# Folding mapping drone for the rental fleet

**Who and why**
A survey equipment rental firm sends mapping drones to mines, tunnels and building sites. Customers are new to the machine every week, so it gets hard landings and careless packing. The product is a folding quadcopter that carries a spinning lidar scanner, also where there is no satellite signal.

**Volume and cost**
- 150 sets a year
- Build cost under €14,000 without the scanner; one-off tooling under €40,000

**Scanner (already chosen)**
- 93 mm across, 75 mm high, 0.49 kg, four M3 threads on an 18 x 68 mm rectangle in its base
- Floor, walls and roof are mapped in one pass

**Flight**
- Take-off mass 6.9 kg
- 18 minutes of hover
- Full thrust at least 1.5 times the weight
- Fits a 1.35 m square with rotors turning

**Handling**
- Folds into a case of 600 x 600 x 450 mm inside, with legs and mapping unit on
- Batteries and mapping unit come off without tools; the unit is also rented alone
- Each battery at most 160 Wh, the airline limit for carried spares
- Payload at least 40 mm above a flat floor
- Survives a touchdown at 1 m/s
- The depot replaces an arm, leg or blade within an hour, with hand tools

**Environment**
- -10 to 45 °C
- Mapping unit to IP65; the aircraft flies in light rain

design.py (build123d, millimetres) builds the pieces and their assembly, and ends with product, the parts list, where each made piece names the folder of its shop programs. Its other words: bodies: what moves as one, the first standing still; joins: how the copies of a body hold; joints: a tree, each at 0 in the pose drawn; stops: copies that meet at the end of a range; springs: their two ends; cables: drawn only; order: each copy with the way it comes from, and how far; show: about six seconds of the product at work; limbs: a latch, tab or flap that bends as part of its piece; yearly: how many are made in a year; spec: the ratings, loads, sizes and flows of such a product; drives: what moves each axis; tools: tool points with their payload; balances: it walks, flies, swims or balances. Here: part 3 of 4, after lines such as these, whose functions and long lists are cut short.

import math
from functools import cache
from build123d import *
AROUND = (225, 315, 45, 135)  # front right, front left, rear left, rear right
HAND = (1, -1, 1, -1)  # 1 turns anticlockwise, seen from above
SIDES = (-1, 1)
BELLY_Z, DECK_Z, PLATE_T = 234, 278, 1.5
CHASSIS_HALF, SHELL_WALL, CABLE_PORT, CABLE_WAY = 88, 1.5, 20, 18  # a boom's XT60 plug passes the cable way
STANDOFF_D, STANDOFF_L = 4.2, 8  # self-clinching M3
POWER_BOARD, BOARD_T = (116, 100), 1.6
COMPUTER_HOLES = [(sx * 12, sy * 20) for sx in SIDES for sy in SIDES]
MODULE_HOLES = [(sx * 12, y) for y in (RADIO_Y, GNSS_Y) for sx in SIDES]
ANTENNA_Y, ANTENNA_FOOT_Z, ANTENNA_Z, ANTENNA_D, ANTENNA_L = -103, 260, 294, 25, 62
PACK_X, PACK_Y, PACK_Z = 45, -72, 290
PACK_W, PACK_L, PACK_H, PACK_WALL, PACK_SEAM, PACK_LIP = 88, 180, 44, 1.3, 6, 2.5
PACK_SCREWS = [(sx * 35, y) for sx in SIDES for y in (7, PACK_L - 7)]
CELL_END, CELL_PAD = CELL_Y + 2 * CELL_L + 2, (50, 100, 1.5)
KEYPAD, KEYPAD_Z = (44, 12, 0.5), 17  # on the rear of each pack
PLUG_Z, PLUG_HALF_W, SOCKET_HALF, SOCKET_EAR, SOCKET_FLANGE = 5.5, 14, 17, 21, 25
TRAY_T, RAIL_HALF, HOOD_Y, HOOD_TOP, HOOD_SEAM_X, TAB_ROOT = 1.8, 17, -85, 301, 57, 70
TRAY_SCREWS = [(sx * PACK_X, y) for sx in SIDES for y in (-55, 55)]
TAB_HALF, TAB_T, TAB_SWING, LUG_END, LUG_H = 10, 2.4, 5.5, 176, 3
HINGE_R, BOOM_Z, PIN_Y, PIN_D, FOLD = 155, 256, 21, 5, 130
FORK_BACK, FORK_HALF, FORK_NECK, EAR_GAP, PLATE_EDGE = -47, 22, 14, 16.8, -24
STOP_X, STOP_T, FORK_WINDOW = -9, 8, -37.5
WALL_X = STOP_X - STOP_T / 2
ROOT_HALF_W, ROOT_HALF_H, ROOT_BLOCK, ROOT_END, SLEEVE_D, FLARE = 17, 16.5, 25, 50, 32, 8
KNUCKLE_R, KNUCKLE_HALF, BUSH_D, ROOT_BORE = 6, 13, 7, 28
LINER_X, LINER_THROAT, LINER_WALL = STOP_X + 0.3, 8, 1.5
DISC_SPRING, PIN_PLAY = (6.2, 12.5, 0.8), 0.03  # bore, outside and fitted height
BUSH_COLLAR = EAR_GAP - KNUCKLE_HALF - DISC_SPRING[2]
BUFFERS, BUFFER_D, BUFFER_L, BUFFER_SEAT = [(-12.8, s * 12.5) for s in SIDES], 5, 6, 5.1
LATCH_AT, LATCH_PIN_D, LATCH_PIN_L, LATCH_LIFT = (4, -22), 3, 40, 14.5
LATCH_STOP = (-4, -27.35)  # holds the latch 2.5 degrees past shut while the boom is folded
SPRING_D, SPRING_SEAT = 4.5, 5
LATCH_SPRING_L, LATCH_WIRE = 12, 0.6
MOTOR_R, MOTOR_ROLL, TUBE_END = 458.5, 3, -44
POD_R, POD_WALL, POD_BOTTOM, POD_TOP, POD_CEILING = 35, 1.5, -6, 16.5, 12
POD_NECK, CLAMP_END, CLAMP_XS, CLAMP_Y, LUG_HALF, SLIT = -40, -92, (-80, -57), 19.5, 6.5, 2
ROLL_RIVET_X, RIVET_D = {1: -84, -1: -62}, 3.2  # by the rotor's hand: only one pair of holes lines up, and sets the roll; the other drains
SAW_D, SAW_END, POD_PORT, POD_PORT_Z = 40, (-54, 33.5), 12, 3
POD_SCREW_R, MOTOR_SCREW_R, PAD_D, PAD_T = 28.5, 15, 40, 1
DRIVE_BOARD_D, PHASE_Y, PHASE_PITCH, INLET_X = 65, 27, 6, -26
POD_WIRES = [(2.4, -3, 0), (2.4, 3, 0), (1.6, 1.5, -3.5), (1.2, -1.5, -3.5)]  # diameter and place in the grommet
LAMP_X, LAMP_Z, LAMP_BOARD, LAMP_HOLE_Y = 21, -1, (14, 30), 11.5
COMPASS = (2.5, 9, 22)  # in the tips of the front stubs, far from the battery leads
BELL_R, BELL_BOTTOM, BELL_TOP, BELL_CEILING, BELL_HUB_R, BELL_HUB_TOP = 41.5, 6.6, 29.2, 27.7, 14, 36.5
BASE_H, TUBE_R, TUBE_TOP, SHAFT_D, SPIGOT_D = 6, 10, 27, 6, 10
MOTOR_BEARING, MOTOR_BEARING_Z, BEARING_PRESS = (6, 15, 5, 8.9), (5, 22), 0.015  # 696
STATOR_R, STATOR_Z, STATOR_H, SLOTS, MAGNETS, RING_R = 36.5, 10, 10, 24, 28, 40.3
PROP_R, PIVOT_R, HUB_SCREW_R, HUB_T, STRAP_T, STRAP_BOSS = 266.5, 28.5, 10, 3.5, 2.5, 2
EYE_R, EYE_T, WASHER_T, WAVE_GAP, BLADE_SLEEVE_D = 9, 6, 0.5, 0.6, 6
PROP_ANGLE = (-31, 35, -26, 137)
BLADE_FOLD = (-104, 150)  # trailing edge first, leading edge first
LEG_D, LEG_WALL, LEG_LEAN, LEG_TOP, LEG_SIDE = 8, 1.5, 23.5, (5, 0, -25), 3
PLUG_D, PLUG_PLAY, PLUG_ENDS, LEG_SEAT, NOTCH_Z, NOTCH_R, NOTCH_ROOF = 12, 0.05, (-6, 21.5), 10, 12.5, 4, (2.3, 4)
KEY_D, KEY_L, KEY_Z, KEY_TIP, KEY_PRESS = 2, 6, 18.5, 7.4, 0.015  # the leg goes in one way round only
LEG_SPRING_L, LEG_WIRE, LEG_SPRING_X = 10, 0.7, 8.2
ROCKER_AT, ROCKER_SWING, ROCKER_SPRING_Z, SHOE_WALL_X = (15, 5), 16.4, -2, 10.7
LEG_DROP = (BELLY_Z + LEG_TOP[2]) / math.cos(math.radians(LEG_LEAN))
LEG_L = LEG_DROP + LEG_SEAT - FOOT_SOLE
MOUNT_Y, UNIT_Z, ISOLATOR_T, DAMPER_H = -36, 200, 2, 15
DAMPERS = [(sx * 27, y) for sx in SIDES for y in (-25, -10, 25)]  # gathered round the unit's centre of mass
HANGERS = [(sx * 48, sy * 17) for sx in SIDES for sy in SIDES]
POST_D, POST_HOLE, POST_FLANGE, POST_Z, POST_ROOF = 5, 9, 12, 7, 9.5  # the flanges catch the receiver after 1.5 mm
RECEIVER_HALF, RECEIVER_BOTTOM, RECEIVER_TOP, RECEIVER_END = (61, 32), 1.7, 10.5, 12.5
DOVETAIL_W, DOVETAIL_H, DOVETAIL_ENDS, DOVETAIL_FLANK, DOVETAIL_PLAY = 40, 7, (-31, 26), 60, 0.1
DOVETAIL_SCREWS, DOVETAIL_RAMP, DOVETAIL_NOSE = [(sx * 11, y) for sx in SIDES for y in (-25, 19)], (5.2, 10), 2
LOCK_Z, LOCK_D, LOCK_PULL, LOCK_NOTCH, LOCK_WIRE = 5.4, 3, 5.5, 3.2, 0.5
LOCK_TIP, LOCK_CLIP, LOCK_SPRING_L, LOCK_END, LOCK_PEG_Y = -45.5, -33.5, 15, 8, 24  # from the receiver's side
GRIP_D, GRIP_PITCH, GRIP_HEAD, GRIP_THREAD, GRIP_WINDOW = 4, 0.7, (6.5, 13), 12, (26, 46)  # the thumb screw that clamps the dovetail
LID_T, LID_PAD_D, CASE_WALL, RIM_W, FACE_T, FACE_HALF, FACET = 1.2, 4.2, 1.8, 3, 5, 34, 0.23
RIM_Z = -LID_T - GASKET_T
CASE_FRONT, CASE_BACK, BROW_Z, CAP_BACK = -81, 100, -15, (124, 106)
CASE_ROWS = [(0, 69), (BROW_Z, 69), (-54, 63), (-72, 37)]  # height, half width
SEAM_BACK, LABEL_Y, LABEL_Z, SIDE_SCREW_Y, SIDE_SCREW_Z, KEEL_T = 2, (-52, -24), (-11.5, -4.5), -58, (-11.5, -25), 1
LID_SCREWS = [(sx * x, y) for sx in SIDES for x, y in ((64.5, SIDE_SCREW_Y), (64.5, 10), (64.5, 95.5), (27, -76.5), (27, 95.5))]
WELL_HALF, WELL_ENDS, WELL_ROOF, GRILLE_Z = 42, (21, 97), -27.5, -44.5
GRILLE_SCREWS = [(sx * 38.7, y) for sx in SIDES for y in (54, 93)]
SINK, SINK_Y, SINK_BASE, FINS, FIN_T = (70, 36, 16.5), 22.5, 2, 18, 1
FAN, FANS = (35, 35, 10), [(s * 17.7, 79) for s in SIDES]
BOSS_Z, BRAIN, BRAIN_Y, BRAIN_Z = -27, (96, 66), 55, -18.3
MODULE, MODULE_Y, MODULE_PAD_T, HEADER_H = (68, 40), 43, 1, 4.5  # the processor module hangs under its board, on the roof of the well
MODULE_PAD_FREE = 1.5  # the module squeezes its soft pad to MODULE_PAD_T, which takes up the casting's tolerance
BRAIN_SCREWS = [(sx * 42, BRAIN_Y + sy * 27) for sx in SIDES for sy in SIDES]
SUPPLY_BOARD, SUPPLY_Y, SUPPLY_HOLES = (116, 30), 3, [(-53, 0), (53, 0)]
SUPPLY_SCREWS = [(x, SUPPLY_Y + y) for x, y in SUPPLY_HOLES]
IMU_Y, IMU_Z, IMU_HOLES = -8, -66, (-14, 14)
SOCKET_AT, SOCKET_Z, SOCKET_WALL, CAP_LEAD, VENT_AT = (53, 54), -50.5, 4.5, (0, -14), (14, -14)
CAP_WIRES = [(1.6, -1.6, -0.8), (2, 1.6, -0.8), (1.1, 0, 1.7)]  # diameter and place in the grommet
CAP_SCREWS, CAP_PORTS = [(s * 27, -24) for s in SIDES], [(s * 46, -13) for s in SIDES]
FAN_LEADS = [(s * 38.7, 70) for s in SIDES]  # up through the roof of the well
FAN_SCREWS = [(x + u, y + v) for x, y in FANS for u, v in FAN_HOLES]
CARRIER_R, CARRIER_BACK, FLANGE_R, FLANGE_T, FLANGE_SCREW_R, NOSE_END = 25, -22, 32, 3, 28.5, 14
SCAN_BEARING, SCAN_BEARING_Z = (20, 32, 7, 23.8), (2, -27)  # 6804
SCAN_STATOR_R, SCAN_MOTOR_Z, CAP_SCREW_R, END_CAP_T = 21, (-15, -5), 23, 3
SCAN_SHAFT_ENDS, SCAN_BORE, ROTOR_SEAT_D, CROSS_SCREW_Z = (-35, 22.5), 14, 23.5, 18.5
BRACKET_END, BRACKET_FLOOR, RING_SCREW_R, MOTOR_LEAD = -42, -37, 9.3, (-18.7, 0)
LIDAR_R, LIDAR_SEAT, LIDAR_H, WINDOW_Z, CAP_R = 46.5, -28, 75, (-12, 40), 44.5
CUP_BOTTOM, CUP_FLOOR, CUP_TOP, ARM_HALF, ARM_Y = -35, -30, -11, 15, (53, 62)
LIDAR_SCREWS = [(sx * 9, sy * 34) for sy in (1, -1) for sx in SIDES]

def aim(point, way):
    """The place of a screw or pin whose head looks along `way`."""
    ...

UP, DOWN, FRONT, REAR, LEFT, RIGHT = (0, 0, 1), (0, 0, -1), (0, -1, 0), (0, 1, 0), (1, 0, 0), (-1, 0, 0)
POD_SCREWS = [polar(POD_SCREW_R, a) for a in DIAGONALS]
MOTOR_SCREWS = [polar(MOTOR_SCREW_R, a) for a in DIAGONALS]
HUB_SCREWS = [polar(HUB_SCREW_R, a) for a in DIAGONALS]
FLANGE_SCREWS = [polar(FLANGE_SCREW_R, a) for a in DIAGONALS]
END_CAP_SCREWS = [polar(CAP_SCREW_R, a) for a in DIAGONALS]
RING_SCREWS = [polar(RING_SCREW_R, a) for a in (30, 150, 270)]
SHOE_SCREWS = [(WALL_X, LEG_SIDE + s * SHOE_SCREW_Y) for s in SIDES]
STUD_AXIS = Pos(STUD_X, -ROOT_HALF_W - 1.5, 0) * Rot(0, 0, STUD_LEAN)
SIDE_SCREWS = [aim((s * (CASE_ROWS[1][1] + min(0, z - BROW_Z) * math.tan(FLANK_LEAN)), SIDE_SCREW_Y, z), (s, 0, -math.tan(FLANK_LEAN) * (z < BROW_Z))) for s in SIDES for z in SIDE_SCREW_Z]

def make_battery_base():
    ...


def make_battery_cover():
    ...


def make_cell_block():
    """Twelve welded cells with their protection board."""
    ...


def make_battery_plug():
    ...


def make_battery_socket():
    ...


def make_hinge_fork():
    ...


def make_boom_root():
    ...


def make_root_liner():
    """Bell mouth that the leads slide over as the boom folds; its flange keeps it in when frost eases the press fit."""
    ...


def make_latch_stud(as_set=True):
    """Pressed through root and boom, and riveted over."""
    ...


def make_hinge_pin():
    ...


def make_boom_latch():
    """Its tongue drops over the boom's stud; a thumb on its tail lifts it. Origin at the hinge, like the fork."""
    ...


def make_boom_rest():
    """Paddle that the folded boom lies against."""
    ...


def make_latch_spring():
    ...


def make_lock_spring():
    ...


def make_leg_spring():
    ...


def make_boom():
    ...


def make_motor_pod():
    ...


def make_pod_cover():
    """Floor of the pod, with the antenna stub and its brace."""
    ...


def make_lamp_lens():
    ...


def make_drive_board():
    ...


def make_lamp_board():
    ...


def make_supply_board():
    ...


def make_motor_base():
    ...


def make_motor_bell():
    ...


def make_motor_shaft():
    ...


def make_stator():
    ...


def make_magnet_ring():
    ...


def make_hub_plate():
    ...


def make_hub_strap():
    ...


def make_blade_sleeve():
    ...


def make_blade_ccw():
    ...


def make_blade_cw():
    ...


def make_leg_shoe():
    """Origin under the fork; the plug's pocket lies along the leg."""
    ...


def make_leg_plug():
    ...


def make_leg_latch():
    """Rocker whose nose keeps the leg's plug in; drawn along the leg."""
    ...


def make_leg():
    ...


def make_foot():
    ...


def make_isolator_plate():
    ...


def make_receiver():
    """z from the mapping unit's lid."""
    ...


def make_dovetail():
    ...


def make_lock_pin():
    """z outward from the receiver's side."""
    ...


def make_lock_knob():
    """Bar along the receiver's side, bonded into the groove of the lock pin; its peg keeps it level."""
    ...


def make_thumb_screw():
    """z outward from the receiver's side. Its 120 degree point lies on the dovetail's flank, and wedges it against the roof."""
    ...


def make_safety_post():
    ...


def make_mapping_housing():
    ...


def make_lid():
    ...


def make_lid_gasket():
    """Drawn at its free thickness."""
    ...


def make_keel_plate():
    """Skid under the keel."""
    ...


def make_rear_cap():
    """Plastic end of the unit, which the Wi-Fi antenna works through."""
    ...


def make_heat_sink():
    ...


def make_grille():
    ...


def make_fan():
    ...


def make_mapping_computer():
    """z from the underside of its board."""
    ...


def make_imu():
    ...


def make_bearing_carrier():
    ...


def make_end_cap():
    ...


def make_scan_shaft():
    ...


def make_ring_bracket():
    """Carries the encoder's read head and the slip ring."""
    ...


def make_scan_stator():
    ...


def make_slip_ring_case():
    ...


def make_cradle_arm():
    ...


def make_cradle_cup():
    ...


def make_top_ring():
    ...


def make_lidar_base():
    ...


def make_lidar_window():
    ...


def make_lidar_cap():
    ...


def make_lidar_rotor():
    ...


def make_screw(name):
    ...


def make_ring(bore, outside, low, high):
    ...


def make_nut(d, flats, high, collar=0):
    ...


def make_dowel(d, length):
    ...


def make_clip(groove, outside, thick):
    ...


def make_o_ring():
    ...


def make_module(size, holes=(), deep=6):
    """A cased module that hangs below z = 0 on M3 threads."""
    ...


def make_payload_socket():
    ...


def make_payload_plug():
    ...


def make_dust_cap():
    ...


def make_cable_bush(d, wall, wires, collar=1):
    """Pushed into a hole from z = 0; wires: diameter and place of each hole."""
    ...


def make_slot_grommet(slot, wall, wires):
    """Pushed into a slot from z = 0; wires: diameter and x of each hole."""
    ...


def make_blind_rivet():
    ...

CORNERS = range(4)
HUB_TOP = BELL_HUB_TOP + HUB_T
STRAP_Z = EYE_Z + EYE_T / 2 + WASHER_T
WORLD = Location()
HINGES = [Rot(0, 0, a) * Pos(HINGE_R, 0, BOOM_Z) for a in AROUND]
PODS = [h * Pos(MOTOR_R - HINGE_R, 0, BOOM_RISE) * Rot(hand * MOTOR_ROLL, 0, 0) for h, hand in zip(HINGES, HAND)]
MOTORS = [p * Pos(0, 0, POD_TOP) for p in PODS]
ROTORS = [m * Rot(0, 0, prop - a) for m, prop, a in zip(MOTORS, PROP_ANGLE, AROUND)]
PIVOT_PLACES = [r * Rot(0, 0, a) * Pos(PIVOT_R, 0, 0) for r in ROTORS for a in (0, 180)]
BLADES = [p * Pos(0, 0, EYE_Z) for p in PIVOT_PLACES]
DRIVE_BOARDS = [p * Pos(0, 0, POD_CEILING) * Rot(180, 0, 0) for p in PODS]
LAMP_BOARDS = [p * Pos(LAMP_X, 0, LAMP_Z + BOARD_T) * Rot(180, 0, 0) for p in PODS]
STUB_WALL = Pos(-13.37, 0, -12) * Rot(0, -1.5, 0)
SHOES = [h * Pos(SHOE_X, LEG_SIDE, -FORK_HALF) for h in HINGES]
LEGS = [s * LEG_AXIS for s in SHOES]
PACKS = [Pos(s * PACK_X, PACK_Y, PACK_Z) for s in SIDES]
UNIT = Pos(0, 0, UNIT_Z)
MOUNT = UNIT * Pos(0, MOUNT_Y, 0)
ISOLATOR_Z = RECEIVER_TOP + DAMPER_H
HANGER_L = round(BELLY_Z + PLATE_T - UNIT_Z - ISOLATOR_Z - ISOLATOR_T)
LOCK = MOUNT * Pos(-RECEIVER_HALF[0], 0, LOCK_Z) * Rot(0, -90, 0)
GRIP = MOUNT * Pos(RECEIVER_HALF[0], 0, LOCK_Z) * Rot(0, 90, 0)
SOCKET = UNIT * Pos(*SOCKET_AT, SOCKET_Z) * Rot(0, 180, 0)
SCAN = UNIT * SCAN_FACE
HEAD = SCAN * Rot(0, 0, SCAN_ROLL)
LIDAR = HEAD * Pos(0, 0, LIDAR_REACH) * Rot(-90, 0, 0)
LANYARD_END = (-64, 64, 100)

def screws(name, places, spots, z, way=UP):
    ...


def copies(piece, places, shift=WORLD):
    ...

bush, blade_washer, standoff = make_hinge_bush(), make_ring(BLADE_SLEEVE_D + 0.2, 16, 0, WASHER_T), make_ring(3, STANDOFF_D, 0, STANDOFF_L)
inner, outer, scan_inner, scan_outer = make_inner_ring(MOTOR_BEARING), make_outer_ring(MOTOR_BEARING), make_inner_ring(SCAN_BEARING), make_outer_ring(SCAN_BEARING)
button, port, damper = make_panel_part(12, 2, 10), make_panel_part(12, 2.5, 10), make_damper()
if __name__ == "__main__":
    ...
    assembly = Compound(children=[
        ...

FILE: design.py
        *screws("ISO7380 M3x6", [WORLD], TRAY_SCREWS, DECK_Z + TRAY_T),  # Tray screw with thread lock
        *copies(make_battery_socket(), PACKS, Pos(0, 0, PLUG_Z)),  # Battery socket
        *[p * aim((s * SOCKET_EAR, -2.2, PLUG_Z), REAR) * make_screw("TAPPING 2.2x6.5") for p in PACKS for s in SIDES],  # Socket screw
        *copies(make_battery_base(), PACKS),  # Battery base
        *copies(make_battery_cover(), PACKS),  # Battery cover
        *copies(make_cell_block(), PACKS),  # Cell block
        *copies(make_module(CELL_PAD), PACKS, Pos(4, PACK_L / 2, PACK_H - PACK_WALL)),  # Cell pad

        *copies(make_module(KEYPAD), PACKS, Pos(0, PACK_L, KEYPAD_Z) * Rot(90, 0, 0)),  # Battery keypad
        *copies(make_battery_plug(), PACKS, Pos(0, 0, PLUG_Z)),  # Battery plug
        *screws("TAPPING 2.2x9.5", PACKS, PACK_SCREWS, 3.5, DOWN),  # Battery screw
        *copies(make_hinge_fork(), HINGES),  # Hinge fork
        *copies(make_ring(CABLE_WAY, CABLE_PORT + 0.4, 0, STOP_X - FORK_BACK), HINGES, aim((FORK_BACK, 0, 0), LEFT)),  # Hinge cable sleeve
        *[h * aim((STOP_X - BUFFER_SEAT, y, z), LEFT) * make_ring(0, BUFFER_D, 0, BUFFER_L) for h in HINGES for y, z in BUFFERS],  # Boom buffer
        *copies(make_hinge_pin(), HINGES, Pos(0, PIN_Y, FORK_HALF)),  # Hinge pin
        *copies(make_clip(4, 9, 0.7), HINGES, Pos(0, PIN_Y, -FORK_HALF - 0.82) * Rot(0, 0, 180)),  # Hinge clip
        *copies(make_boom_latch(), HINGES),  # Boom latch
        *[h * Pos(x, y, -LATCH_PIN_L / 2) * make_dowel(LATCH_PIN_D, LATCH_PIN_L) for h in HINGES for x, y in (LATCH_AT, LATCH_STOP)],  # Latch pin
        *copies(make_latch_spring(), HINGES, aim((WALL_X, SPRING_SEAT - ROOT_HALF_W, 0), FRONT)),  # Latch spring
        *copies(make_boom_rest(), HINGES),  # Boom rest
        *copies(make_screw("ISO4762 M4x10"), HINGES, aim((WALL_X, PIN_Y, 0), REAR)),  # Rest screw with thread lock
        *copies(make_boom_root(), HINGES),  # Boom root
        *[h * aim((0, PIN_Y, s * KNUCKLE_HALF), (0, 0, s)) * bush for h in HINGES for s in SIDES],  # Hinge bush
        *[h * aim((0, PIN_Y, s * (KNUCKLE_HALF + BUSH_COLLAR)), (0, 0, s)) * make_ring(*DISC_SPRING[:2], 0, DISC_SPRING[2]) for h in HINGES for s in SIDES],  # Hinge disc spring
        *copies(make_root_liner(), HINGES, aim((LINER_X, 0, 0), LEFT)),  # Root liner
        *copies(make_boom(), HINGES),  # Boom
        *copies(make_latch_stud(), HINGES, STUD_AXIS * aim((0, 0, 0), REAR)),  # Latch stud
        *copies(make_motor_pod(), PODS),  # Motor pod
        *[p * aim((ROLL_RIVET_X[hand], 0, -SLEEVE_D / 2), DOWN) * make_blind_rivet() for p, hand in zip(PODS, HAND)],  # Roll rivet
        *copies(make_slot_grommet((2 * PHASE_PITCH + 5, 5), 2, [(3.4, k * PHASE_PITCH) for k in (-1, 0, 1)]), PODS, Pos(0, PHASE_Y, POD_TOP)),  # Phase lead seal
        *copies(make_cable_bush(POD_PORT, 8, POD_WIRES), PODS, Pos(TUBE_END, 0, POD_PORT_Z) * Rot(90, -90, 0)),  # Pod grommet
        *screws("ISO4762 M3x12", PODS, [(x, CLAMP_Y) for x in CLAMP_XS], LUG_HALF),  # Clamp screw with thread lock
        *screws("ISO10642 M3x8", PODS, MOTOR_SCREWS, POD_CEILING + PAD_T, DOWN),  # Motor screw with thread lock
        *copies(make_ring(0, PAD_D, -0.25, PAD_T), PODS, Pos(0, 0, POD_CEILING)),  # Thermal pad
        *copies(make_drive_board(), DRIVE_BOARDS),  # Drive board
        *copies(make_pod_cover(), PODS),  # Pod cover
        *screws("ISO7380 M2.5x20", PODS, POD_SCREWS, POD_BOTTOM + 1.8, DOWN),  # Pod screw with thread lock
        *copies(make_lamp_board(), LAMP_BOARDS),  # Lamp board
        *screws("TAPPING 2.2x6.5", PODS, [(LAMP_X, s * LAMP_HOLE_Y) for s in SIDES], LAMP_Z + BOARD_T),  # Lamp screw
        *copies(make_lamp_lens(), PODS),  # Lamp lens
        *copies(make_module((0.8, 9, 55)), PODS[2:], STUB_WALL * Pos(0.4, 0, 0)),  # Radio antenna
        *copies(make_module(COMPASS), PODS[:2], STUB_WALL * Pos(COMPASS[0] / 2, 0, -42)),  # Compass
        *copies(make_motor_base(), MOTORS),  # Motor base
        *copies(make_stator(), MOTORS),  # Motor stator
        *[m * Pos(0, 0, z) * outer for m in MOTORS for z in MOTOR_BEARING_Z],  # Motor bearing outer
        *[r * Pos(0, 0, z) * inner for r in ROTORS for z in MOTOR_BEARING_Z],  # Motor bearing inner
        *copies(make_motor_bell(), ROTORS),  # Motor bell
        *copies(make_magnet_ring(), ROTORS),  # Magnet rotor
        *copies(make_motor_shaft(), ROTORS),  # Motor shaft
        *copies(make_ring(6.2, 8.6, TUBE_TOP, BELL_CEILING), ROTORS),  # Motor wave washer
        *copies(make_ring(3.2, 7, 0, 0.5), ROTORS, Pos(0, 0, MOTOR_BEARING_Z[0] - 0.5)),  # Shaft washer
        *screws("ISO4762 M3x6", ROTORS, [(0, 0)], MOTOR_BEARING_Z[0] - 0.5, DOWN),  # Shaft screw with thread lock
        *copies(make_hub_plate(), ROTORS, Pos(0, 0, BELL_HUB_TOP)),  # Hub plate
        *screws("ISO10642 M3x10", ROTORS, HUB_SCREWS, HUB_TOP),  # Hub screw with thread lock
        *copies(make_hub_strap(), ROTORS, Pos(0, 0, STRAP_Z)),  # Hub strap
        *copies(make_blade_sleeve(), PIVOT_PLACES, Pos(0, 0, HUB_TOP)),  # Blade sleeve
        *copies(make_ring(6.4, 12, 0, WAVE_GAP), PIVOT_PLACES, Pos(0, 0, HUB_TOP)),  # Blade wave washer
        *[p * Pos(0, 0, z) * blade_washer for p in PIVOT_PLACES for z in (HUB_TOP + WAVE_GAP, STRAP_Z - WASHER_T)],  # Blade washer
        *screws("ISO7380 M4x20", PIVOT_PLACES, [(0, 0)], STRAP_Z + STRAP_T),  # Blade bolt
        *copies(make_nut(4, 7, 3.2, 1.8), PIVOT_PLACES, aim((0, 0, BELL_HUB_TOP), DOWN)),  # Blade nut
        *copies(make_blade_ccw(), BLADES[0:2] + BLADES[4:6]),  # Blade CCW
        *copies(make_blade_cw(), BLADES[2:4] + BLADES[6:8]),  # Blade CW
        *copies(make_leg_shoe(), SHOES),  # Leg shoe
        *screws("ISO4762 M3x10", HINGES, SHOE_SCREWS, -FORK_HALF - 4, DOWN),  # Shoe screw with thread lock
        *copies(make_leg_latch(), LEGS),  # Leg latch
        *copies(make_dowel(LATCH_PIN_D, 18), LEGS, aim((ROCKER_AT[0], -9, ROCKER_AT[1]), REAR)),  # Leg latch pin
        *copies(make_leg_spring(), LEGS, aim((LEG_SPRING_X, 0, ROCKER_SPRING_Z), LEFT)),  # Leg spring
        *copies(make_leg_plug(), LEGS),  # Leg plug
        *copies(make_dowel(KEY_D, KEY_L), LEGS, aim((-KEY_TIP, 0, KEY_Z), LEFT)),  # Leg key
        *copies(make_leg(), LEGS, Pos(0, 0, LEG_SEAT - LEG_L)),  # Leg
        *copies(make_foot(), LEGS, Pos(0, 0, -LEG_DROP) * Rot(0, LEG_LEAN, 0)),  # Foot
        MOUNT * Pos(0, 0, ISOLATOR_Z) * make_isolator_plate(),  # Isolator plate-1
        *[MOUNT * Pos(x, y, POST_Z) * make_safety_post() for x, y in HANGERS],  # Safety post
        *screws("ISO7380 M3x25", [MOUNT], HANGERS, POST_Z, DOWN),  # Hanger screw with thread lock
        *[MOUNT * Pos(x, y, RECEIVER_TOP) * damper for x, y in DAMPERS],  # Damper
        *screws("ISO7380 M3x6", [MOUNT], DAMPERS, ISOLATOR_Z + ISOLATOR_T),  # Damper screw with thread lock
        MOUNT * make_receiver(),  # Receiver-1
        MOUNT * Pos(0, DOVETAIL_ENDS[1] + 1.5, RECEIVER_TOP - 8) * make_dowel(3, 8),  # Stop pin-1
        LOCK * make_lock_pin(),  # Lock pin-1
        LOCK * make_lock_knob(),  # Lock knob-1
        LOCK * Pos(0, 0, LOCK_CLIP - 0.6) * Rot(0, 0, 180) * make_clip(2.3, 6, 0.6),  # Lock clip-1
        LOCK * Pos(0, 0, LOCK_CLIP) * make_lock_spring(),  # Lock spring-1
        GRIP * make_thumb_screw(),  # Thumb screw-1
        MOUNT * make_dovetail(),  # Dovetail-1
        *[MOUNT * Pos(x, y, -LID_T) * make_ring(3.1, 6.4, -1, 0) for x, y in DOVETAIL_SCREWS],  # Seal washer
        *screws("ISO7380 M3x8", [MOUNT], DOVETAIL_SCREWS, -LID_T - 1, DOWN),  # Dovetail screw with thread lock
        UNIT * make_mapping_housing(),  # Mapping housing-1
        *[UNIT * place * make_screw("ISO7045 M2x3") for place in SIDE_SCREWS],  # Accessory screw
        UNIT * Pos(0, 0, CASE_ROWS[-1][0] - KEEL_T) * make_keel_plate(),  # Keel plate-1
        UNIT * Pos(0, 0, -LID_T) * make_lid(),  # Lid-1
        UNIT * Pos(0, 0, RIM_Z - 0.25) * make_lid_gasket(),  # Lid gasket-1
        *screws("ISO7380 M2.5x6", [UNIT], LID_SCREWS, 0),  # Lid screw
        UNIT * make_rear_cap(),  # Rear cap-1
        *[UNIT * aim((x, CASE_BACK + 2, z), REAR) * make_screw("ISO7380 M2.5x6") for x, z in CAP_SCREWS],  # Rear cap screw with thread sealant
        UNIT * aim((CAP_PORTS[0][0], CASE_BACK + 14, CAP_PORTS[0][1]), REAR) * button,  # Power button-2
        UNIT * aim((CAP_PORTS[1][0], CASE_BACK + 14, CAP_PORTS[1][1]), REAR) * port,  # USB socket-2
        UNIT * Pos(0, CASE_BACK + 11, -CASE_WALL) * make_module((40, 12, 0.6)),  # Wi-Fi antenna-1
        UNIT * Pos(CAP_LEAD[0], CASE_BACK - RIM_W, CAP_LEAD[1]) * Rot(90, 0, 0) * make_cable_bush(8, RIM_W, CAP_WIRES),  # Wall grommet-1
        UNIT * aim((VENT_AT[0], CASE_BACK, VENT_AT[1]), REAR) * make_ring(0, 8, 0, 0.3),  # Breather-1
        SOCKET * make_payload_socket(),  # Payload socket-1
        SOCKET * Pos(0, 0, -SOCKET_WALL - 2.5) * make_nut(10, 13, 2.5),  # Socket nut-1
        SOCKET * make_payload_plug(),  # Payload plug-1
        Pos(LANYARD_END) * make_dust_cap(),  # Dust cap-1
        UNIT * Pos(0, SINK_Y, WELL_ROOF) * make_heat_sink(),  # Heat sink-1
        UNIT * Pos(0, 0, GRILLE_Z) * make_grille(),  # Grille-1
        *[UNIT * Pos(x, y, GRILLE_Z) * make_fan() for x, y in FANS],  # Fan
        *screws("TAPPING 2.2x6.5", [UNIT], FAN_SCREWS, GRILLE_Z - 1.6, DOWN),  # Fan screw
        *screws("ISO7380 M2.5x6", [UNIT], GRILLE_SCREWS, GRILLE_Z - 1.6, DOWN),  # Grille screw
        UNIT * Pos(0, MODULE_Y, WELL_ROOF + CASE_WALL + MODULE_PAD_FREE) * make_module((*MODULE, MODULE_PAD_FREE)),  # Computer thermal pad-1
        UNIT * Pos(0, 0, BRAIN_Z) * make_mapping_computer(),  # Mapping computer-1
        UNIT * Pos(0, SUPPLY_Y, BOSS_Z) * make_supply_board(),  # Supply board-1
        *screws("ISO7380 M3x6", [UNIT], BRAIN_SCREWS, BRAIN_Z + BOARD_T),  # Unit board screw
        *screws("ISO7380 M3x6", [UNIT], SUPPLY_SCREWS, BOSS_Z + BOARD_T),  # Unit board screw
        UNIT * Pos(0, IMU_Y, IMU_Z) * make_imu(),  # Inertial sensor-1
        *screws("ISO4762 M2x4", [UNIT], [(x, IMU_Y) for x in IMU_HOLES], IMU_Z + 2),  # Sensor screw
        SCAN * make_bearing_carrier(),  # Bearing carrier-1
        SCAN * Pos(0, 0, -2.5) * make_o_ring(),  # Carrier O-ring-1
        *screws("ISO7380 M3x8", [SCAN], FLANGE_SCREWS, FLANGE_T),  # Carrier screw with thread sealant
        SCAN * make_ring(SCAN_BEARING[0], 28, NOSE_END - 4, NOSE_END),  # Lip seal-1
        *[SCAN * Pos(0, 0, z) * scan_outer for z in SCAN_BEARING_Z],  # Scan bearing outer
        *[HEAD * Pos(0, 0, z) * scan_inner for z in SCAN_BEARING_Z],  # Scan bearing inner
        SCAN * make_ring(27, 31.6, SCAN_BEARING_Z[1] - 0.8, SCAN_BEARING_Z[1]),  # Scan wave spring-1
        SCAN * make_scan_stator(),  # Scan motor stator-1
        HEAD * make_ring(ROTOR_SEAT_D + 0.04, 30.4, *SCAN_MOTOR_Z),  # Scan motor rotor-1
        HEAD * make_scan_shaft(),  # Scan shaft-1
        SCAN * make_end_cap(),  # End cap-1
        SCAN * Pos(*MOTOR_LEAD, 0) * make_ring(1.6, 2.9, CARRIER_BACK - END_CAP_T, CARRIER_BACK + 2.5),  # Motor lead bush-1
        *[UNIT * Pos(x, y, 0) * make_ring(1.4, 2.8, WELL_ROOF - 1, WELL_ROOF + CASE_WALL + 0.5) for x, y in FAN_LEADS],  # Fan lead grommet
        SCAN * make_ring_bracket(),  # Ring bracket-1
        *screws("ISO4762 M2x8", [SCAN], END_CAP_SCREWS, CARRIER_BACK - END_CAP_T - 2, DOWN),  # End cap screw
        HEAD * make_ring(SCAN_BEARING[0] + 0.04, 30, SCAN_SHAFT_ENDS[0] + 0.5, -31.5),  # Encoder ring-1
        SCAN * make_ring(22.5, 34, BRACKET_FLOOR, BRACKET_FLOOR + 2),  # Encoder read head-1
        SCAN * make_slip_ring_case(),  # Slip ring case-1
        HEAD * make_ring(0, 5, -35.5, -18),  # Slip ring rotor-1
        HEAD * make_ring(4.7, SCAN_BORE + 0.7, -23.5, -18),  # Slip ring bush-1
        *screws("TAPPING 2.2x6.5", [SCAN], RING_SCREWS, BRACKET_END - 1, DOWN),  # Slip ring screw
        LIDAR * make_cradle_arm(),  # Cradle arm-1
        *[HEAD * aim((s * ARM_HALF, 0, CROSS_SCREW_Z), (s, 0, 0)) * make_screw("ISO7380 M3x8") for s in SIDES],  # Cross screw with thread lock
        LIDAR * make_cradle_cup(),  # Cradle cup-1
        LIDAR * make_top_ring(),  # Top ring-1
        *screws("ISO7380 M3x12", [LIDAR], LIDAR_SCREWS[:2], CUP_BOTTOM, DOWN),  # Cradle screw with thread lock
        *screws("ISO7380 M3x8", [LIDAR], LIDAR_SCREWS[2:], CUP_FLOOR, DOWN),  # Lidar screw with thread lock
        LIDAR * make_lidar_base(),  # Lidar base-1
        LIDAR * make_lidar_window(),  # Lidar window-1
        LIDAR * make_lidar_cap(),  # Lidar cap-1
        LIDAR * make_lidar_rotor(),  # Lidar rotor-1
    ])


# ---------------------------------------------------------------- product
def at(place, point=(0, 0, 0)):
    return [round(v, 3) for v in (place * Pos(point)).position]


def way(place, direction=UP):
    return [round(v, 5) for v in (place * Pos(Vector(direction).normalized())).position - place.position]


def of(name, k=0, each=1):
    """The copies of a piece that belong to corner or battery k."""
    return [f"{name}-{k * each + i + 1}" for i in range(each)]


def one(name, k=0):
    return f"{name}-{k + 1}"


def firsts(*names, k=0):
    return [one(name, k) for name in names]


def blades_of(k):
    return of("Blade CCW" if HAND[k] > 0 else "Blade CW", k // 2, 2)


def put(names, place=WORLD, direction=None, travel=30, **more):
    step = {"put": [names] if isinstance(names, str) else names}
    return step | ({"from": way(place, direction), "travel": travel} if direction else {}) | more


def group(name, *steps):
    return {"group": name, "steps": list(steps)}


def made(material, finish, **more):
    return {"material": material, "finish": finish, **more}


def bought(name, finish=None, grams=None, **more):
    return {"bought": name} | ({"finish": finish} if finish else {}) | ({"grams": grams} if grams else {}) | more


def tapped(d, pitch, spots, mouth, end, male=False):
    return [{"male": male, "d": d, "pitch": pitch, "from": [x, y, mouth], "to": [x, y, end]} for x, y in spots]


BLACK, MATT, NYLON, BLUE, STEEL = "#1d1e20 anodised", "#28292b anodised", "#2b2c2e plastic", "#3db4ea anodised", "stainless steel"
AL, AL7, STAINLESS = "aluminium 6061-T6", "aluminium 7075-T6", "stainless steel 303"
MADE = {
    "Belly plate": made(AL, BLACK), "Deck plate": made(AL, BLACK), "Chassis shell": made("PA12", NYLON), "Nose cover": made("PA12", NYLON),
    "Antenna base": made(AL, BLACK, threads=tapped(8, 0.75, [(0, 0)], -9, -1.5, True) + tapped(8, 0.75, [(0, 0)], ANTENNA_Z - ANTENNA_FOOT_Z, ANTENNA_Z - ANTENNA_FOOT_Z - 7)),
    "Camera housing": made("PA12", NYLON), "Battery tray": made("PA12", NYLON), "Battery base": made("PA12", "#353638 plastic"), "Battery cover": made("PA12", "#353638 plastic"),
    "Power board": made("FR4", "green plastic"), "Drive board": made("FR4", "green plastic"), "Lamp board": made("FR4", "white plastic"), "Supply board": made("FR4", "green plastic"),
    "Hinge fork": made(AL7, BLACK), "Boom root": made(AL7, BLACK), "Hinge pin": made("stainless steel 420", STEEL), "Hinge bush": made("phosphor bronze", "bronze"), "Boom latch": made(AL7, BLACK),
    "Latch stud": made("stainless steel 304", STEEL), "Root liner": made("acetal (POM)", "black plastic"),
    "Latch spring": made("stainless steel 304", STEEL), "Boom rest": made(AL7, MATT), "Boom": made(AL, MATT), "Motor pod": made(AL, BLACK), "Pod cover": made("PA12", NYLON),
    "Lamp lens": made("resin", "white plastic"), "Motor base": made(AL, BLACK), "Motor bell": made(AL, BLACK), "Motor shaft": made(STAINLESS, STEEL),
    "Hub plate": made(AL7, BLACK), "Hub strap": made(AL7, BLACK), "Blade sleeve": made(STAINLESS, STEEL),
    "Blade CCW": made("PA6-GF30", NYLON), "Blade CW": made("PA6-GF30", NYLON),
    "Leg shoe": made("PA12", NYLON), "Leg plug": made(AL7, BLACK), "Leg latch": made("PA12", NYLON), "Leg spring": made("stainless steel 304", STEEL),
    "Leg": made(AL7, BLACK), "Foot": made("rubber EPDM", "black rubber"),
    "Isolator plate": made(AL, BLACK), "Receiver": made(AL, BLACK), "Dovetail": made(AL7, BLACK), "Deck gasket": made("foam", "black rubber"),
    "Lock pin": made(STAINLESS, STEEL), "Lock knob": made("PA12", NYLON), "Safety post": made(AL7, BLACK), "Keel plate": made(AL, BLUE),
    "Thumb screw": made(STAINLESS, STEEL, threads=tapped(GRIP_D, GRIP_PITCH, [(0, 0)], -GRIP_THREAD, GRIP_HEAD[0] - 1.5, True)),
    "Lock spring": made("stainless steel 304", STEEL),
    "Mapping housing": made("aluminium A356", "#333436 paint"), "Lid": made(AL, MATT), "Lid gasket": made("foam", "black rubber"), "Rear cap": made("PA12", "#333436 plastic"),
    "Heat sink": made("aluminium 6063-T6", BLACK), "Grille": made("PA12", NYLON),
    "Bearing carrier": made(AL, BLACK), "End cap": made(AL, BLACK), "Scan shaft": made(AL7, "grey anodised"), "Ring bracket": made("PA12", NYLON),
    "Cradle arm": made(AL, BLACK), "Cradle cup": made(AL, BLUE), "Top ring": made(AL, BLUE)}
# The antenna's nut is set with thread lock too; the other machine screws and the thumb screw have a nylon patch, and the blade bolts lock nuts.
SCREWS = {
    "TAPPING 2.9x9.5": ("Shell screw",), "TAPPING 2.2x9.5": ("Battery screw", "Nose screw"),
    "TAPPING 2.2x6.5": ("Lamp screw", "Slip ring screw", "Camera housing screw", "Socket screw", "Fan screw"), "ISO7380 M4x8": ("Fork screw with thread lock",), "ISO7380 M4x20": ("Blade bolt",),
    "ISO7380 M3x25": ("Hanger screw with thread lock",), "ISO7045 M2x3": ("Accessory screw",),
    "ISO7380 M3x6": ("Power board screw", "Module screw with thread lock", "Tray screw with thread lock", "Web screw with thread lock", "Damper screw with thread lock", "Unit board screw"), "ISO7380 M3x12": ("Cradle screw with thread lock",),
    "ISO7380 M3x8": ("Dovetail screw with thread lock", "Carrier screw with thread sealant", "Cross screw with thread lock", "Lidar screw with thread lock"), "ISO7380 M2.5x20": ("Pod screw with thread lock",), "ISO7380 M2.5x6": ("Lid screw", "Rear cap screw with thread sealant", "Grille screw"),
    "ISO4762 M4x10": ("Rest screw with thread lock",), "ISO4762 M3x10": ("Shoe screw with thread lock",), "ISO4762 M3x12": ("Clamp screw with thread lock",), "ISO4762 M3x6": ("Shaft screw with thread lock",), "ISO4762 M2x6": ("Camera screw",),
    "ISO4762 M2x4": ("Sensor screw",), "ISO4762 M2x8": ("End cap screw",), "ISO10642 M3x8": ("Motor screw with thread lock",), "ISO10642 M3x10": ("Hub screw with thread lock",)}
LIFT_MOTOR = "frameless brushless outrunner motor 7310, 24 slots, 28 magnets, 240 Kv, 24 V 500 W, sensorless"
SCAN_MOTOR = "frameless brushless torque motor 42 x 10, 24 V 6 W, 7.2 ohm, 0.165 N m per A: 0.15 N m at 0.9 A, 0.4 N m at 2.4 A"
LIDAR_UNIT = "32-channel spinning lidar scanner 93 x 75 with its motor and encoder, 905 nm, 12 V 10 W"
SLIP_RING, ENCODER = "capsule slip ring 12.5 mm, 12 ways, 2 A", "absolute magnetic ring encoder, 14 bit, 5 V"
BOUGHT = {piece: bought(size, "blackened steel") for size, pieces in SCREWS.items() for piece in pieces} | {
    "Board standoff": bought(f"STANDOFF M3x{STANDOFF_L}"), "Hanger standoff": bought(f"STANDOFF M3x{HANGER_L}", "blackened steel"), "Antenna nut": bought("ISO4035 M8x0.75"),
    "Tray nut": bought("CLINCH M3"), "Hinge clip": bought("DIN6799 4"), "Lock clip": bought("DIN6799 2.3"), "Latch pin": bought(f"ISO2338 {LATCH_PIN_D}x{LATCH_PIN_L}"), "Leg key": bought(f"ISO2338 {KEY_D}x{KEY_L}"),
    "Leg latch pin": bought("knurled stainless pin 3 x 18", STEEL, 1, material="stainless steel 304"), "Stop pin": bought("ISO2338 3x8"),
    "Blade nut": bought("ISO10511 M4"), "Shaft washer": bought("ISO7089 M3"), "Carrier O-ring": bought("ORING 47.5x1.5"),
    "Motor bearing outer": bought("BEARING 696"), "Motor bearing inner": bought("BEARING 696"), "Scan bearing outer": bought("BEARING 6804"), "Scan bearing inner": bought("BEARING 6804"),
    "Motor wave washer": bought("bearing preload wave washer 6.2 x 8.6", STEEL, 0.1, material="spring steel"),
    "Scan wave spring": bought("bearing preload wave washer 27 x 31.6", STEEL, 0.5, material="spring steel"),
    "Blade wave washer": bought("preload wave spring 6.4 x 12 x 0.25, 1.6 high when free, 40 N at 0.6", STEEL, 0.15, material="spring steel"),
    "Blade washer": bought("acetal friction washer 6.2 x 16 x 0.5", "black plastic", 0.12, material="acetal (POM)"),
    "Hinge cable sleeve": bought("rubber cable sleeve 20 x 18 x 38", "black rubber", 3, material="rubber"), "Pod grommet": bought("four-hole rubber cable grip 12 x 8", "black rubber", 1, material="rubber"),
    "Hinge disc spring": bought("disc spring 12.5 x 6.2 x 0.7, 1 high when free, 600 N at 0.8", STEEL, 0.5, material="spring steel"),
    "Boom buffer": bought("rubber buffer 5 x 6, 90 Shore A, 50 N at 0.75", "black rubber", 0.15, material="rubber"), "Roll rivet": bought("blind rivet ISO 15977 3.2 x 6", "aluminium", 0.3, material="aluminium 5052"),
    "Phase lead seal": bought("three-hole silicone wire seal 17 x 5", "black rubber", 0.3, material="silicone"),
    "Compass": bought("three-axis magnetometer module on CAN, 5 V 0.1 W", "green plastic", 1.5), "Battery keypad": bought("self-adhesive membrane keypad with a button and four charge lamps", "black plastic", 0.5),
    "Motor lead bush": bought("silicone sleeve 2.9 x 1.6", "black rubber", 0.1, material="silicone"), "Fan lead grommet": bought("silicone wire seal 2.8 x 1.4", "black rubber", 0.1, material="silicone"),
    "Payload grommet": bought("slit rubber grommet 14 x 4 x 1.5", "black rubber", 0.9, material="rubber"), "Camera grommet": bought("rubber grommet 8 x 3 x 1.5", "black rubber", 0.4, material="rubber"),
    "Lead grommet": bought("slit three-hole rubber grommet 24 x 12", "black rubber", 1.1, material="rubber"), "Cell pad": bought("self-adhesive foam pad 50 x 100 x 1.5", "black rubber", 1, material="foam"),
    "Slip ring bush": bought("silicone sealing bush 14 x 5", "black rubber", 0.9, material="silicone"), "Breather": bought("self-adhesive vent membrane on a PET ring, 8 mm, IP67", "white plastic", 0.05, material="PET"),
    "Seal washer": bought("bonded sealing washer M3, 3.1 x 6.4 x 1", STEEL, 0.15), "Wall grommet": bought("three-hole rubber sealing plug 8 x 3", "black rubber", 0.5, material="rubber"),
    "Thermal pad": bought("self-adhesive silicone thermal pad 40 x 1.25", "grey rubber", 2.5, material="silicone"), "Computer thermal pad": bought("self-adhesive soft silicone thermal putty pad 68 x 40 x 1.5, 6 W/mK", "grey rubber", 10.5, material="silicone"),
    "Flight computer": bought("flight controller and mission computer with damped IMU and barometer, 5 V 8 W", "grey paint", 95, threads=tapped(3, 0.5, COMPUTER_HOLES, 0, -6)),
    "Radio": bought("2.4 GHz control and video radio, 12 V 5 W", "aluminium", 25, threads=tapped(3, 0.5, [(x, 0) for x, y in MODULE_HOLES[:2]], 0, -6)),
    "Satellite receiver": bought("dual-band RTK GNSS receiver module, 5 V 0.5 W", "aluminium", 14, threads=tapped(3, 0.5, [(x, 0) for x, y in MODULE_HOLES[2:]], 0, -6)),
    "Satellite antenna": bought("helical dual-band GNSS antenna 25 x 62", "#151517 plastic", 19, threads=tapped(8, 0.75, [(0, 0)], 0, -6, True)),
    "Radio antenna": bought("adhesive 2.4 GHz dipole antenna 55 x 9", "black plastic", 1.5), "Wi-Fi antenna": bought("adhesive Wi-Fi antenna 40 x 12", "black plastic", 1),
    "Pilot camera": bought("FPV camera, 12 V 2 W", "#111214 plastic", 22, threads=[{"male": False, "d": 2, "pitch": 0.4, "from": [s * 15, 13, 0], "to": [s * 10, 13, 0]} for s in SIDES]),

    "Power button": bought("sealed snap-in latching push button 12 mm, 30 V 0.1 A", "black plastic", 4), "USB socket": bought("sealed snap-in USB-C panel socket 12 mm", "black plastic", 4),
    "Cell block": bought("lithium-ion battery 6S2P of 21700 cells, 21.6 V 7.3 Ah 157 Wh, with protection board, thermistor and CAN gauge", "#4c7fb0 plastic", 915),
    "Battery plug": bought("blind-mate battery plug, eight 25 A blades and three data pins", "black plastic", 9),
    "Battery socket": bought("blind-mate battery socket, eight 25 A blades and three data pins", "black plastic", 9),
    "Motor stator": bought(LIFT_MOTOR, "copper", 105), "Magnet rotor": bought(LIFT_MOTOR, "steel", 46),
    "Damper": bought("silicone vibration damper 14 x 15, M3 male and female", "#3a3a3c rubber", 4, material="silicone", threads=tapped(3, 0.5, [(0, 0)], 0, -5, True) + tapped(3, 0.5, [(0, 0)], DAMPER_H, DAMPER_H - 6)),
    "Socket nut": bought("panel nut M10 x 0.75, 13 x 2.5", STEEL, 1.3, threads=tapped(10, 0.75, [(0, 0)], 0, 2.5)),
    "Payload socket": bought("sealed round push-pull socket M10 with its panel seal, 8 pins, 5 A", STEEL, 6, threads=tapped(10, 0.75, [(0, 0)], -1, -12, True)),
    "Payload plug": bought("angled round push-pull plug, 8 pins, 5 A", "blackened steel", 12),
    "Dust cap": bought("dust cap on a lanyard", "black rubber", 1, material="rubber"),
    "Fan": bought("sealed blower fan 35 x 10, IP68, 12 V 1.2 W", "black plastic", 11),
    "Mapping computer": bought("embedded computer board with 512 GB SSD and Wi-Fi, 12 V 30 W", "#1f5d3a plastic", 95), "Inertial sensor": bought("MEMS inertial sensor module, 200 Hz, 5 V 0.3 W", "orange paint", 9),
    "Lip seal": bought("rotary lip seal 20 x 28 x 4, NBR", "black rubber", 2.5, material="rubber NBR"),
    "Scan motor stator": bought(SCAN_MOTOR, "copper", 42), "Scan motor rotor": bought(SCAN_MOTOR, "steel", 20),
    "Encoder ring": bought(ENCODER, "steel", 5), "Encoder read head": bought(ENCODER, "green plastic", 2.5),
    "Slip ring case": bought(SLIP_RING, "black plastic", 6), "Slip ring rotor": bought(SLIP_RING, "black plastic", 2),
    "Lidar base": bought(LIDAR_UNIT, BLACK, 170, threads=tapped(3, 0.5, LIDAR_SCREWS, LIDAR_SEAT, LIDAR_SEAT + 7)), "Lidar window": bought(LIDAR_UNIT, "#0c0c0e plastic", 40),
    "Lidar cap": bought(LIDAR_UNIT, MATT, 40), "Lidar rotor": bought(LIDAR_UNIT, "aluminium", 240)}

bodies, joins, joints, stops, springs, drives, limbs, cables = {"frame": []}, [], [], [], [], [], [], []
corner_groups = []


def joint(name, kind, on, place, point, axis, **more):
    joints.append({"name": name, "type": kind, "on": on, "moves": name, "at": at(place, point), "axis": way(place, axis), **more})


def stop(name, value, first, second):
    stops.append({"joint": name, "at": value, "between": [first, second]})


def square_to_boom(k):
    """The turn of rotor k that sets its blades across its boom."""
    return (AROUND[k] - PROP_ANGLE[k]) % 180 - 90


for k in CORNERS:
    n, ahead, across = k + 1, (k + 1) % 4, (k + 2) % 4
    hinge, pod, motor, rotor, leg = HINGES[k], PODS[k], MOTORS[k], ROTORS[k], LEGS[k]
    boom, spin, latch, rocker, strut = f"boom {n}", f"rotor {n}", f"boom latch {n}", f"leg latch {n}", f"leg {n}"
    outers, inners, washers = of("Motor bearing outer", k, 2), of("Motor bearing inner", k, 2), of("Blade washer", k, 4)
    antenna = of("Radio antenna", k - 2) if k > 1 else of("Compass", k)
    buffers, discs, pins = of("Boom buffer", k, 2), of("Hinge disc spring", k, 2), of("Latch pin", k, 2)
    bodies[boom] = (firsts("Boom root", "Boom", "Root liner", "Latch stud", "Motor pod", "Roll rivet", "Pod grommet", "Phase lead seal", "Thermal pad", "Drive board", "Pod cover", "Lamp board", "Lamp lens", "Motor base", "Motor stator", k=k) + outers + antenna + discs
                    + of("Hinge bush", k, 2) + of("Clamp screw with thread lock", k, 2) + of("Motor screw with thread lock", k, 4) + of("Pod screw with thread lock", k, 4) + of("Lamp screw", k, 2))
    bodies[spin] = (firsts("Motor bell", "Magnet rotor", "Motor shaft", "Motor wave washer", "Shaft washer", "Shaft screw with thread lock", "Hub plate", "Hub strap", k=k) + inners + washers
                    + of("Hub screw with thread lock", k, 4) + of("Blade sleeve", k, 2) + of("Blade wave washer", k, 2) + of("Blade bolt", k, 2) + of("Blade nut", k, 2))
    bodies |= {latch: of("Boom latch", k), rocker: of("Leg latch", k), strut: firsts("Leg plug", "Leg key", "Leg", "Foot", k=k)}
    joins += [[*firsts(a, b, k=k), how] for a, b, how in (
        ("Boom", "Boom root", "glue"), ("Latch stud", "Boom root", "stake"), ("Motor pod", "Boom", "clamp"), ("Roll rivet", "Boom", "stake"), ("Lamp lens", "Pod cover", "glue"), ("Thermal pad", "Motor pod", "glue"),
        ("Pod grommet", "Motor pod", "press"), ("Hinge cable sleeve", "Hinge fork", "press"), ("Root liner", "Boom root", "press"), ("Phase lead seal", "Motor pod", "press"), ("Leg key", "Leg plug", "press"),
        ("Motor stator", "Motor base", "glue"), ("Magnet rotor", "Motor bell", "glue"), ("Motor shaft", "Motor bell", "press"), ("Leg", "Leg plug", "glue"), ("Foot", "Leg", "press"),
        ("Leg latch pin", "Leg shoe", "press"), ("Hinge clip", "Hinge pin", "snap"))]
    joins += [[c, one("Boom root", k), "press"] for c in of("Hinge bush", k, 2)] + [[c, one("Motor base", k), "press"] for c in outers] + [[c, one("Pod cover", k), "glue"] for c in antenna]
    joins += [[c, one("Motor shaft", k), "glue"] for c in inners]  # medium-strength retaining compound with activator, which sets while the wave washer preloads the pair; the end screw takes the thrust
    joins += [[c, one("Hinge fork", k), "press"] for c in pins] + [[c, one("Hinge fork", k), "glue"] for c in buffers]
    joins += [[one(name, k), f"{plate} plate-1", "press"] for name, plate in (("Board standoff", "Belly"), ("Hanger standoff", "Belly"), ("Tray nut", "Deck"))]  # self-clinching

    joint(latch, "hinge", "frame", hinge, (*LATCH_AT, 0), DOWN, range=[0, LATCH_LIFT])
    # The booms fold together, like a pinwheel, with the blades turned out of the way; "after" lists this as steps
    joint(boom, "hinge", "frame", hinge, (0, PIN_Y, 0), UP, range=[0, FOLD], holds_by=firsts("Boom latch", "Latch stud", k=k),
          after={latch: LATCH_LIFT, spin: square_to_boom(k), f"boom latch {ahead + 1}": LATCH_LIFT, f"rotor {ahead + 1}": square_to_boom(ahead), f"boom {ahead + 1}": 105,
                 f"rotor {across + 1}": square_to_boom(across)})
    joint(spin, "hinge", boom, motor, (0, 0, STATOR_Z), (0, 0, HAND[k]))
    for i, blade in enumerate(blades_of(k)):
        name = f"blade {n}{'ab'[i]}"
        bodies[name] = [blade]
        joint(name, "hinge", spin, BLADES[2 * k + i], (0, 0, 0), (0, 0, HAND[k]), range=list(BLADE_FOLD), holds_by=[washers[2 * i], blade])
    joint(rocker, "hinge", "frame", leg, (ROCKER_AT[0], 0, ROCKER_AT[1]), REAR, range=[0, ROCKER_SWING])
    joint(strut, "slide", "frame", leg, (0, 0, 10), DOWN, range=[0, 30], after={rocker: ROCKER_SWING}, comes_out=True, lifted=True, holds_by=firsts("Leg latch", "Leg plug", k=k))
    stop(boom, 0, *firsts("Boom root", "Hinge fork", k=k))
    stop(boom, FOLD, *firsts("Boom root", "Boom rest", k=k))
    stop(latch, 0, *firsts("Boom latch", "Boom root", k=k))
    stop(latch, LATCH_LIFT, *firsts("Boom latch", "Hinge fork", k=k))
    stop(rocker, 0, *firsts("Leg latch", "Leg shoe", k=k))
    stop(rocker, ROCKER_SWING, *firsts("Leg latch", "Leg shoe", k=k))
    stop(strut, 0, *firsts("Leg plug", "Leg shoe", k=k))
    seat = SPRING_SEAT - ROOT_HALF_W
    springs += [{"copy": one("Latch spring", k), "from": ["frame", at(hinge, (WALL_X, seat, 0))], "to": [latch, at(hinge, (WALL_X, seat - LATCH_SPRING_L, 0))]},
                {"copy": one("Leg spring", k), "from": ["frame", at(leg, (LEG_SPRING_X, 0, ROCKER_SPRING_Z))], "to": [rocker, at(leg, (LEG_SPRING_X + LEG_SPRING_L, 0, ROCKER_SPRING_Z))]}]
    drives.append({"joint": spin, "by": firsts("Motor stator", "Magnet rotor", k=k), "rated": 1.0, "peak": 1.5, "speed": 21000, "brake": False})

    corner_groups += [
        group(f"bell {n}", put(one("Motor bell", k)), put(one("Magnet rotor", k), motor, DOWN, 20), put(one("Motor shaft", k), motor, UP, 35), put(one("Motor wave washer", k), motor, DOWN)),
        group(f"motor {n}", put(one("Motor base", k)), put([outers[0], inners[0]], motor, DOWN, 15), put([outers[1], inners[1]], motor, UP, 10), put(one("Motor stator", k), motor, UP, 25),
              put(f"@bell {n}", motor, UP), put(one("Shaft washer", k), motor, DOWN, 10), put(one("Shaft screw with thread lock", k), motor, DOWN, 15)),
        group(f"pod floor {n}", put(one("Pod cover", k)), *[put(c, pod, (-0.026, 0, 1), 85) for c in antenna], put(one("Lamp lens", k), pod, DOWN, 10), put(one("Lamp board", k), pod, UP, 15),
              put(of("Lamp screw", k, 2), pod, UP, 20)),
        group(f"pod {n}", put(one("Motor pod", k)), put(one("Pod grommet", k), pod, RIGHT, 62), put(one("Phase lead seal", k), pod, UP, 6), put(f"@motor {n}", pod, UP, 10), put(of("Motor screw with thread lock", k, 4), pod, DOWN), put(one("Thermal pad", k), pod, DOWN),
              put(one("Drive board", k), pod, DOWN), put(f"@pod floor {n}", pod, DOWN), put(of("Pod screw with thread lock", k, 4), pod, DOWN, 25)),
        group(f"boom {n}", put(one("Boom root", k)), put(of("Hinge bush", k, 2)[0], hinge, DOWN, 15), put(of("Hinge bush", k, 2)[1], hinge, UP, 15), put(one("Root liner", k), hinge, LEFT, 62), put(one("Boom", k), hinge, LEFT, 40),
              put(one("Latch stud", k), hinge * STUD_AXIS, FRONT, 40), put(f"@pod {n}", hinge, LEFT, 55), put(one("Roll rivet", k), pod, DOWN, 10), put(of("Clamp screw with thread lock", k, 2), pod, UP, 15),
              put(discs[0], hinge, DOWN, 5), put(discs[1], hinge, UP, 5)),
        group(f"fork {n}", put(one("Hinge fork", k)), put(one("Hinge cable sleeve", k), hinge, LEFT, 60), put(buffers, hinge, LEFT, 25)),
        group(f"leg {n}", put(one("Leg plug", k)), put(one("Leg key", k), leg, RIGHT, 8), put(one("Leg", k), leg, DOWN, 20), put(one("Foot", k), leg, DOWN, 20)),
        group(f"shoe {n}", put(one("Leg shoe", k)), put(f"@leg {n}", leg, DOWN, 32), put(one("Leg spring", k), leg, LEFT, 15), put(one("Leg latch", k), leg, LEFT, 20),
              put(one("Leg latch pin", k), leg, REAR, 22))]

for i, pack in enumerate(PACKS):
    name, tab = f"battery {i + 1}", f"battery tab {i + 1}"
    x, back = pack.position.X, PACK_Y + PACK_L
    bodies[name] = firsts("Battery base", "Battery cover", "Cell block", "Cell pad", "Battery keypad", "Battery plug", k=i) + of("Battery screw", i, 4)
    joins += [[*firsts("Cell pad", "Battery cover", k=i), "glue"], [*firsts("Battery keypad", "Battery cover", k=i), "glue"], [one("Lead grommet", i), "Deck plate-1", "press"]]
    limbs.append({"name": tab, "of": "Battery tray-1", "box": [[x - TAB_HALF - 1, TAB_ROOT + 2, 7], [x + TAB_HALF + 1, back + 16, 13]], "at": [x, TAB_ROOT + 2, PACK_Z - 2], "axis": [-1, 0, 0], "range": [0, TAB_SWING]})
    joint(name, "slide", "frame", pack, (0, 0, 0), REAR, range=[0, PACK_L], after={tab: TAB_SWING}, comes_out=True, holds_by=["Battery tray-1", one("Battery base", i)])
    stop(name, 0, one("Battery base", i), "Battery tray-1")
    corner_groups += [
        group(f"pack cover {i + 1}", put(one("Battery cover", i)), put(one("Cell pad", i), WORLD, DOWN, 40), put(one("Battery keypad", i), WORLD, REAR, 5)),
        group(name, put(one("Battery base", i)), put(firsts("Cell block", "Battery plug", k=i), WORLD, UP, 15), put(f"@pack cover {i + 1}", WORLD, UP, 45), put(of("Battery screw", i, 4), WORLD, DOWN, 20))]

bodies["payload lock"] = firsts("Lock pin", "Lock knob", "Lock clip")
bodies["payload clamp"] = ["Thumb screw-1"]
bodies["mapping unit"] = (
    firsts("Mapping housing", "Dovetail", "Lid", "Lid gasket", "Rear cap", "Wi-Fi antenna", "Wall grommet", "Breather", "Payload socket", "Socket nut", "Payload plug", "Dust cap", "Heat sink", "Grille", "Keel plate",
           "Computer thermal pad", "Mapping computer", "Supply board", "Inertial sensor", "Bearing carrier", "Carrier O-ring", "Lip seal", "Scan wave spring", "Scan motor stator", "End cap",
           "Ring bracket", "Encoder read head", "Slip ring case", "Motor lead bush") + ["Power button-2", "USB socket-2"]
    + [c for name, count in (("Dovetail screw with thread lock", 4), ("Seal washer", 4), ("Lid screw", len(LID_SCREWS)), ("Rear cap screw with thread sealant", 2), ("Fan screw", 4), ("Grille screw", 4), ("Unit board screw", 6), ("Sensor screw", 2),
                             ("Fan", 2), ("Fan lead grommet", 2), ("Accessory screw", 4),
                             ("Carrier screw with thread sealant", 4), ("Scan bearing outer", 2), ("End cap screw", 4), ("Slip ring screw", 3)) for c in of(name, 0, count)])
bodies["scan head"] = (firsts("Scan shaft", "Scan motor rotor", "Encoder ring", "Slip ring rotor", "Slip ring bush", "Cradle arm", "Cradle cup", "Top ring", "Lidar base", "Lidar window", "Lidar cap")
                       + [c for name in ("Scan bearing inner", "Cross screw with thread lock", "Cradle screw with thread lock", "Lidar screw with thread lock") for c in of(name, 0, 2)])
bodies["lidar rotor"] = ["Lidar rotor-1"]
joint("payload lock", "slide", "frame", LOCK, (0, 0, 0), UP, range=[0, LOCK_PULL])
joint("payload clamp", "screw", "frame", GRIP, (0, 0, 0), UP, pitch=GRIP_PITCH, range=[0, 360 * math.ceil(GRIP_THREAD / GRIP_PITCH)], comes_out=True)
joint("mapping unit", "slide", "frame", MOUNT, (0, 0, DOVETAIL_H / 2), FRONT, range=[0, 190], after={"payload clamp": 720, "payload lock": LOCK_PULL}, comes_out=True, holds_by=["Lock pin-1", "Dovetail-1"])
joint("scan head", "hinge", "mapping unit", SCAN, (0, 0, 0), UP)
joint("lidar rotor", "hinge", "scan head", LIDAR, (0, 0, 0), UP)
stop("mapping unit", 0, "Dovetail-1", "Stop pin-1")
stop("payload lock", 0, "Lock knob-1", "Receiver-1")
stop("payload clamp", 0, "Thumb screw-1", "Dovetail-1")
stop("payload lock", LOCK_PULL, "Lock clip-1", "Receiver-1")
springs.append({"copy": "Lock spring-1", "from": ["frame", at(LOCK, (0, 0, LOCK_CLIP + LOCK_SPRING_L))], "to": ["payload lock", at(LOCK, (0, 0, LOCK_CLIP))]})
drives += [{"joint": "scan head", "by": ["Scan motor stator-1", "Scan motor rotor-1"], "rated": 0.15, "peak": 0.4, "speed": 180, "brake": False},
           {"joint": "lidar rotor", "by": ["Lidar base-1", "Lidar rotor-1"], "rated": 0.02, "peak": 0.05, "speed": 7200, "brake": False}]
joins += [[f"{a}-1", f"{b}-1", how] for a, b, how in (
    ("Wall grommet", "Mapping housing", "press"), ("Motor lead bush", "End cap", "press"), ("Keel plate", "Mapping housing", "glue"), ("Lock knob", "Lock pin", "glue"), ("Stop pin", "Receiver", "press"), ("Lock clip", "Lock pin", "snap"),
    ("Deck gasket", "Chassis shell", "glue"), ("Wi-Fi antenna", "Rear cap", "glue"), ("Breather", "Mapping housing", "glue"),
    ("Lip seal", "Bearing carrier", "press"), ("Scan motor stator", "Bearing carrier", "glue"), ("Scan motor rotor", "Scan shaft", "glue"),
    ("Encoder ring", "Scan shaft", "glue"), ("Encoder read head", "Ring bracket", "glue"), ("Slip ring bush", "Scan shaft", "press"), ("Slip ring bush", "Slip ring rotor", "press"), ("Top ring", "Lidar cap", "glue"),
    ("Scan bearing outer", "Bearing carrier", "press"), ("Computer thermal pad", "Mapping housing", "glue"), ("Power button", "Chassis shell", "snap"), ("USB socket", "Chassis shell", "snap"))]
joins += [[f"{name}-2", "Rear cap-1", "snap"] for name in ("Power button", "USB socket")] + [[c, "Scan shaft-1", "press"] for c in of("Scan bearing inner", 0, 2)]
joins.append(["Payload plug-1", "Payload socket-1", "press"])  # it latches, and lets go when its sleeve is pulled
joins += [[c, "Mapping housing-1", "press"] for c in of("Fan lead grommet", 0, 2)]
joins.append(["Heat sink-1", "Mapping housing-1", "glue"])  # heat-conducting epoxy
joins.append(["Scan bearing outer-2", "End cap-1", "glue"])  # retaining compound, which sets while the wave spring preloads the pair

order = [
    *corner_groups,
    put("Belly plate-1"), put(of("Board standoff", 0, 4), WORLD, DOWN, 12), put(of("Hanger standoff", 0, 4), WORLD, UP, 12), put(firsts("Payload grommet", "Camera grommet"), WORLD, DOWN, 8),
    group("shell", put("Chassis shell-1"), put(["Power button-1", "USB socket-1"], WORLD, REAR, 15), put("Deck gasket-1", WORLD, UP, 5)),
    put("@shell", WORLD, UP, 15), put(of("Shell screw", 0, 8), WORLD, DOWN, 15), *[put(f"@fork {k + 1}", h, LEFT, 30) for k, h in enumerate(HINGES)], put(of("Fork screw with thread lock", 0, 8), WORLD, DOWN, 12),
    *[put(of("Web screw with thread lock", k, 2), h, RIGHT, 10) for k, h in enumerate(HINGES)], put("Power board-1", WORLD, UP, 40), put(of("Power board screw", 0, 4), WORLD, UP, 40),
    # Each boom comes wired: its plugs go through the fork and into the power board while the chassis is open.
    *[step for k, h in enumerate(HINGES) for step in (
        put(one("Boom rest", k), h, REAR, 15), put(one("Rest screw with thread lock", k), h, REAR, 35), put(f"@boom {k + 1}", h, LEFT, 25), put(one("Hinge pin", k), h, UP, 50), put(one("Hinge clip", k), h, LEFT, 10),
        put(one("Latch spring", k), h, FRONT, 15), put(one("Boom latch", k), h, FRONT, 15), put(of("Latch pin", k, 2), h, UP, 48),
        put(f"@shoe {k + 1}", h, DOWN, 10), put(of("Shoe screw with thread lock", k, 2), h, DOWN, 35))],
    group("deck", put("Deck plate-1"), put(of("Tray nut", 0, 4), WORLD, DOWN, 5), put(firsts("Flight computer", "Radio", "Satellite receiver"), WORLD, DOWN, 10), put(of("Module screw with thread lock", 0, 8), WORLD, UP, 10)),
    # All other leads are plugged with the deck held 60 mm up on their loops. The battery sockets, and the leads to camera, antenna and payload, then hang outside.
    put("@deck", WORLD, UP, 60), put(of("Fork screw with thread lock", 1, 8) + of("Shell screw", 1, 8), WORLD, UP, 15), put(of("Lead grommet", 0, 2), WORLD, UP, 6),
    put("Battery tray-1", WORLD, UP, 30), put(of("Tray screw with thread lock", 0, 4), WORLD, UP, 20), put(of("Battery socket", 0, 2), WORLD, REAR, 14), put(of("Socket screw", 0, 4), WORLD, REAR, 8),
    group("camera", put("Camera housing-1"), put("Pilot camera-1", WORLD, REAR, 35), put("Camera screw-1", WORLD, RIGHT, 8), put("Camera screw-2", WORLD, LEFT, 8)),
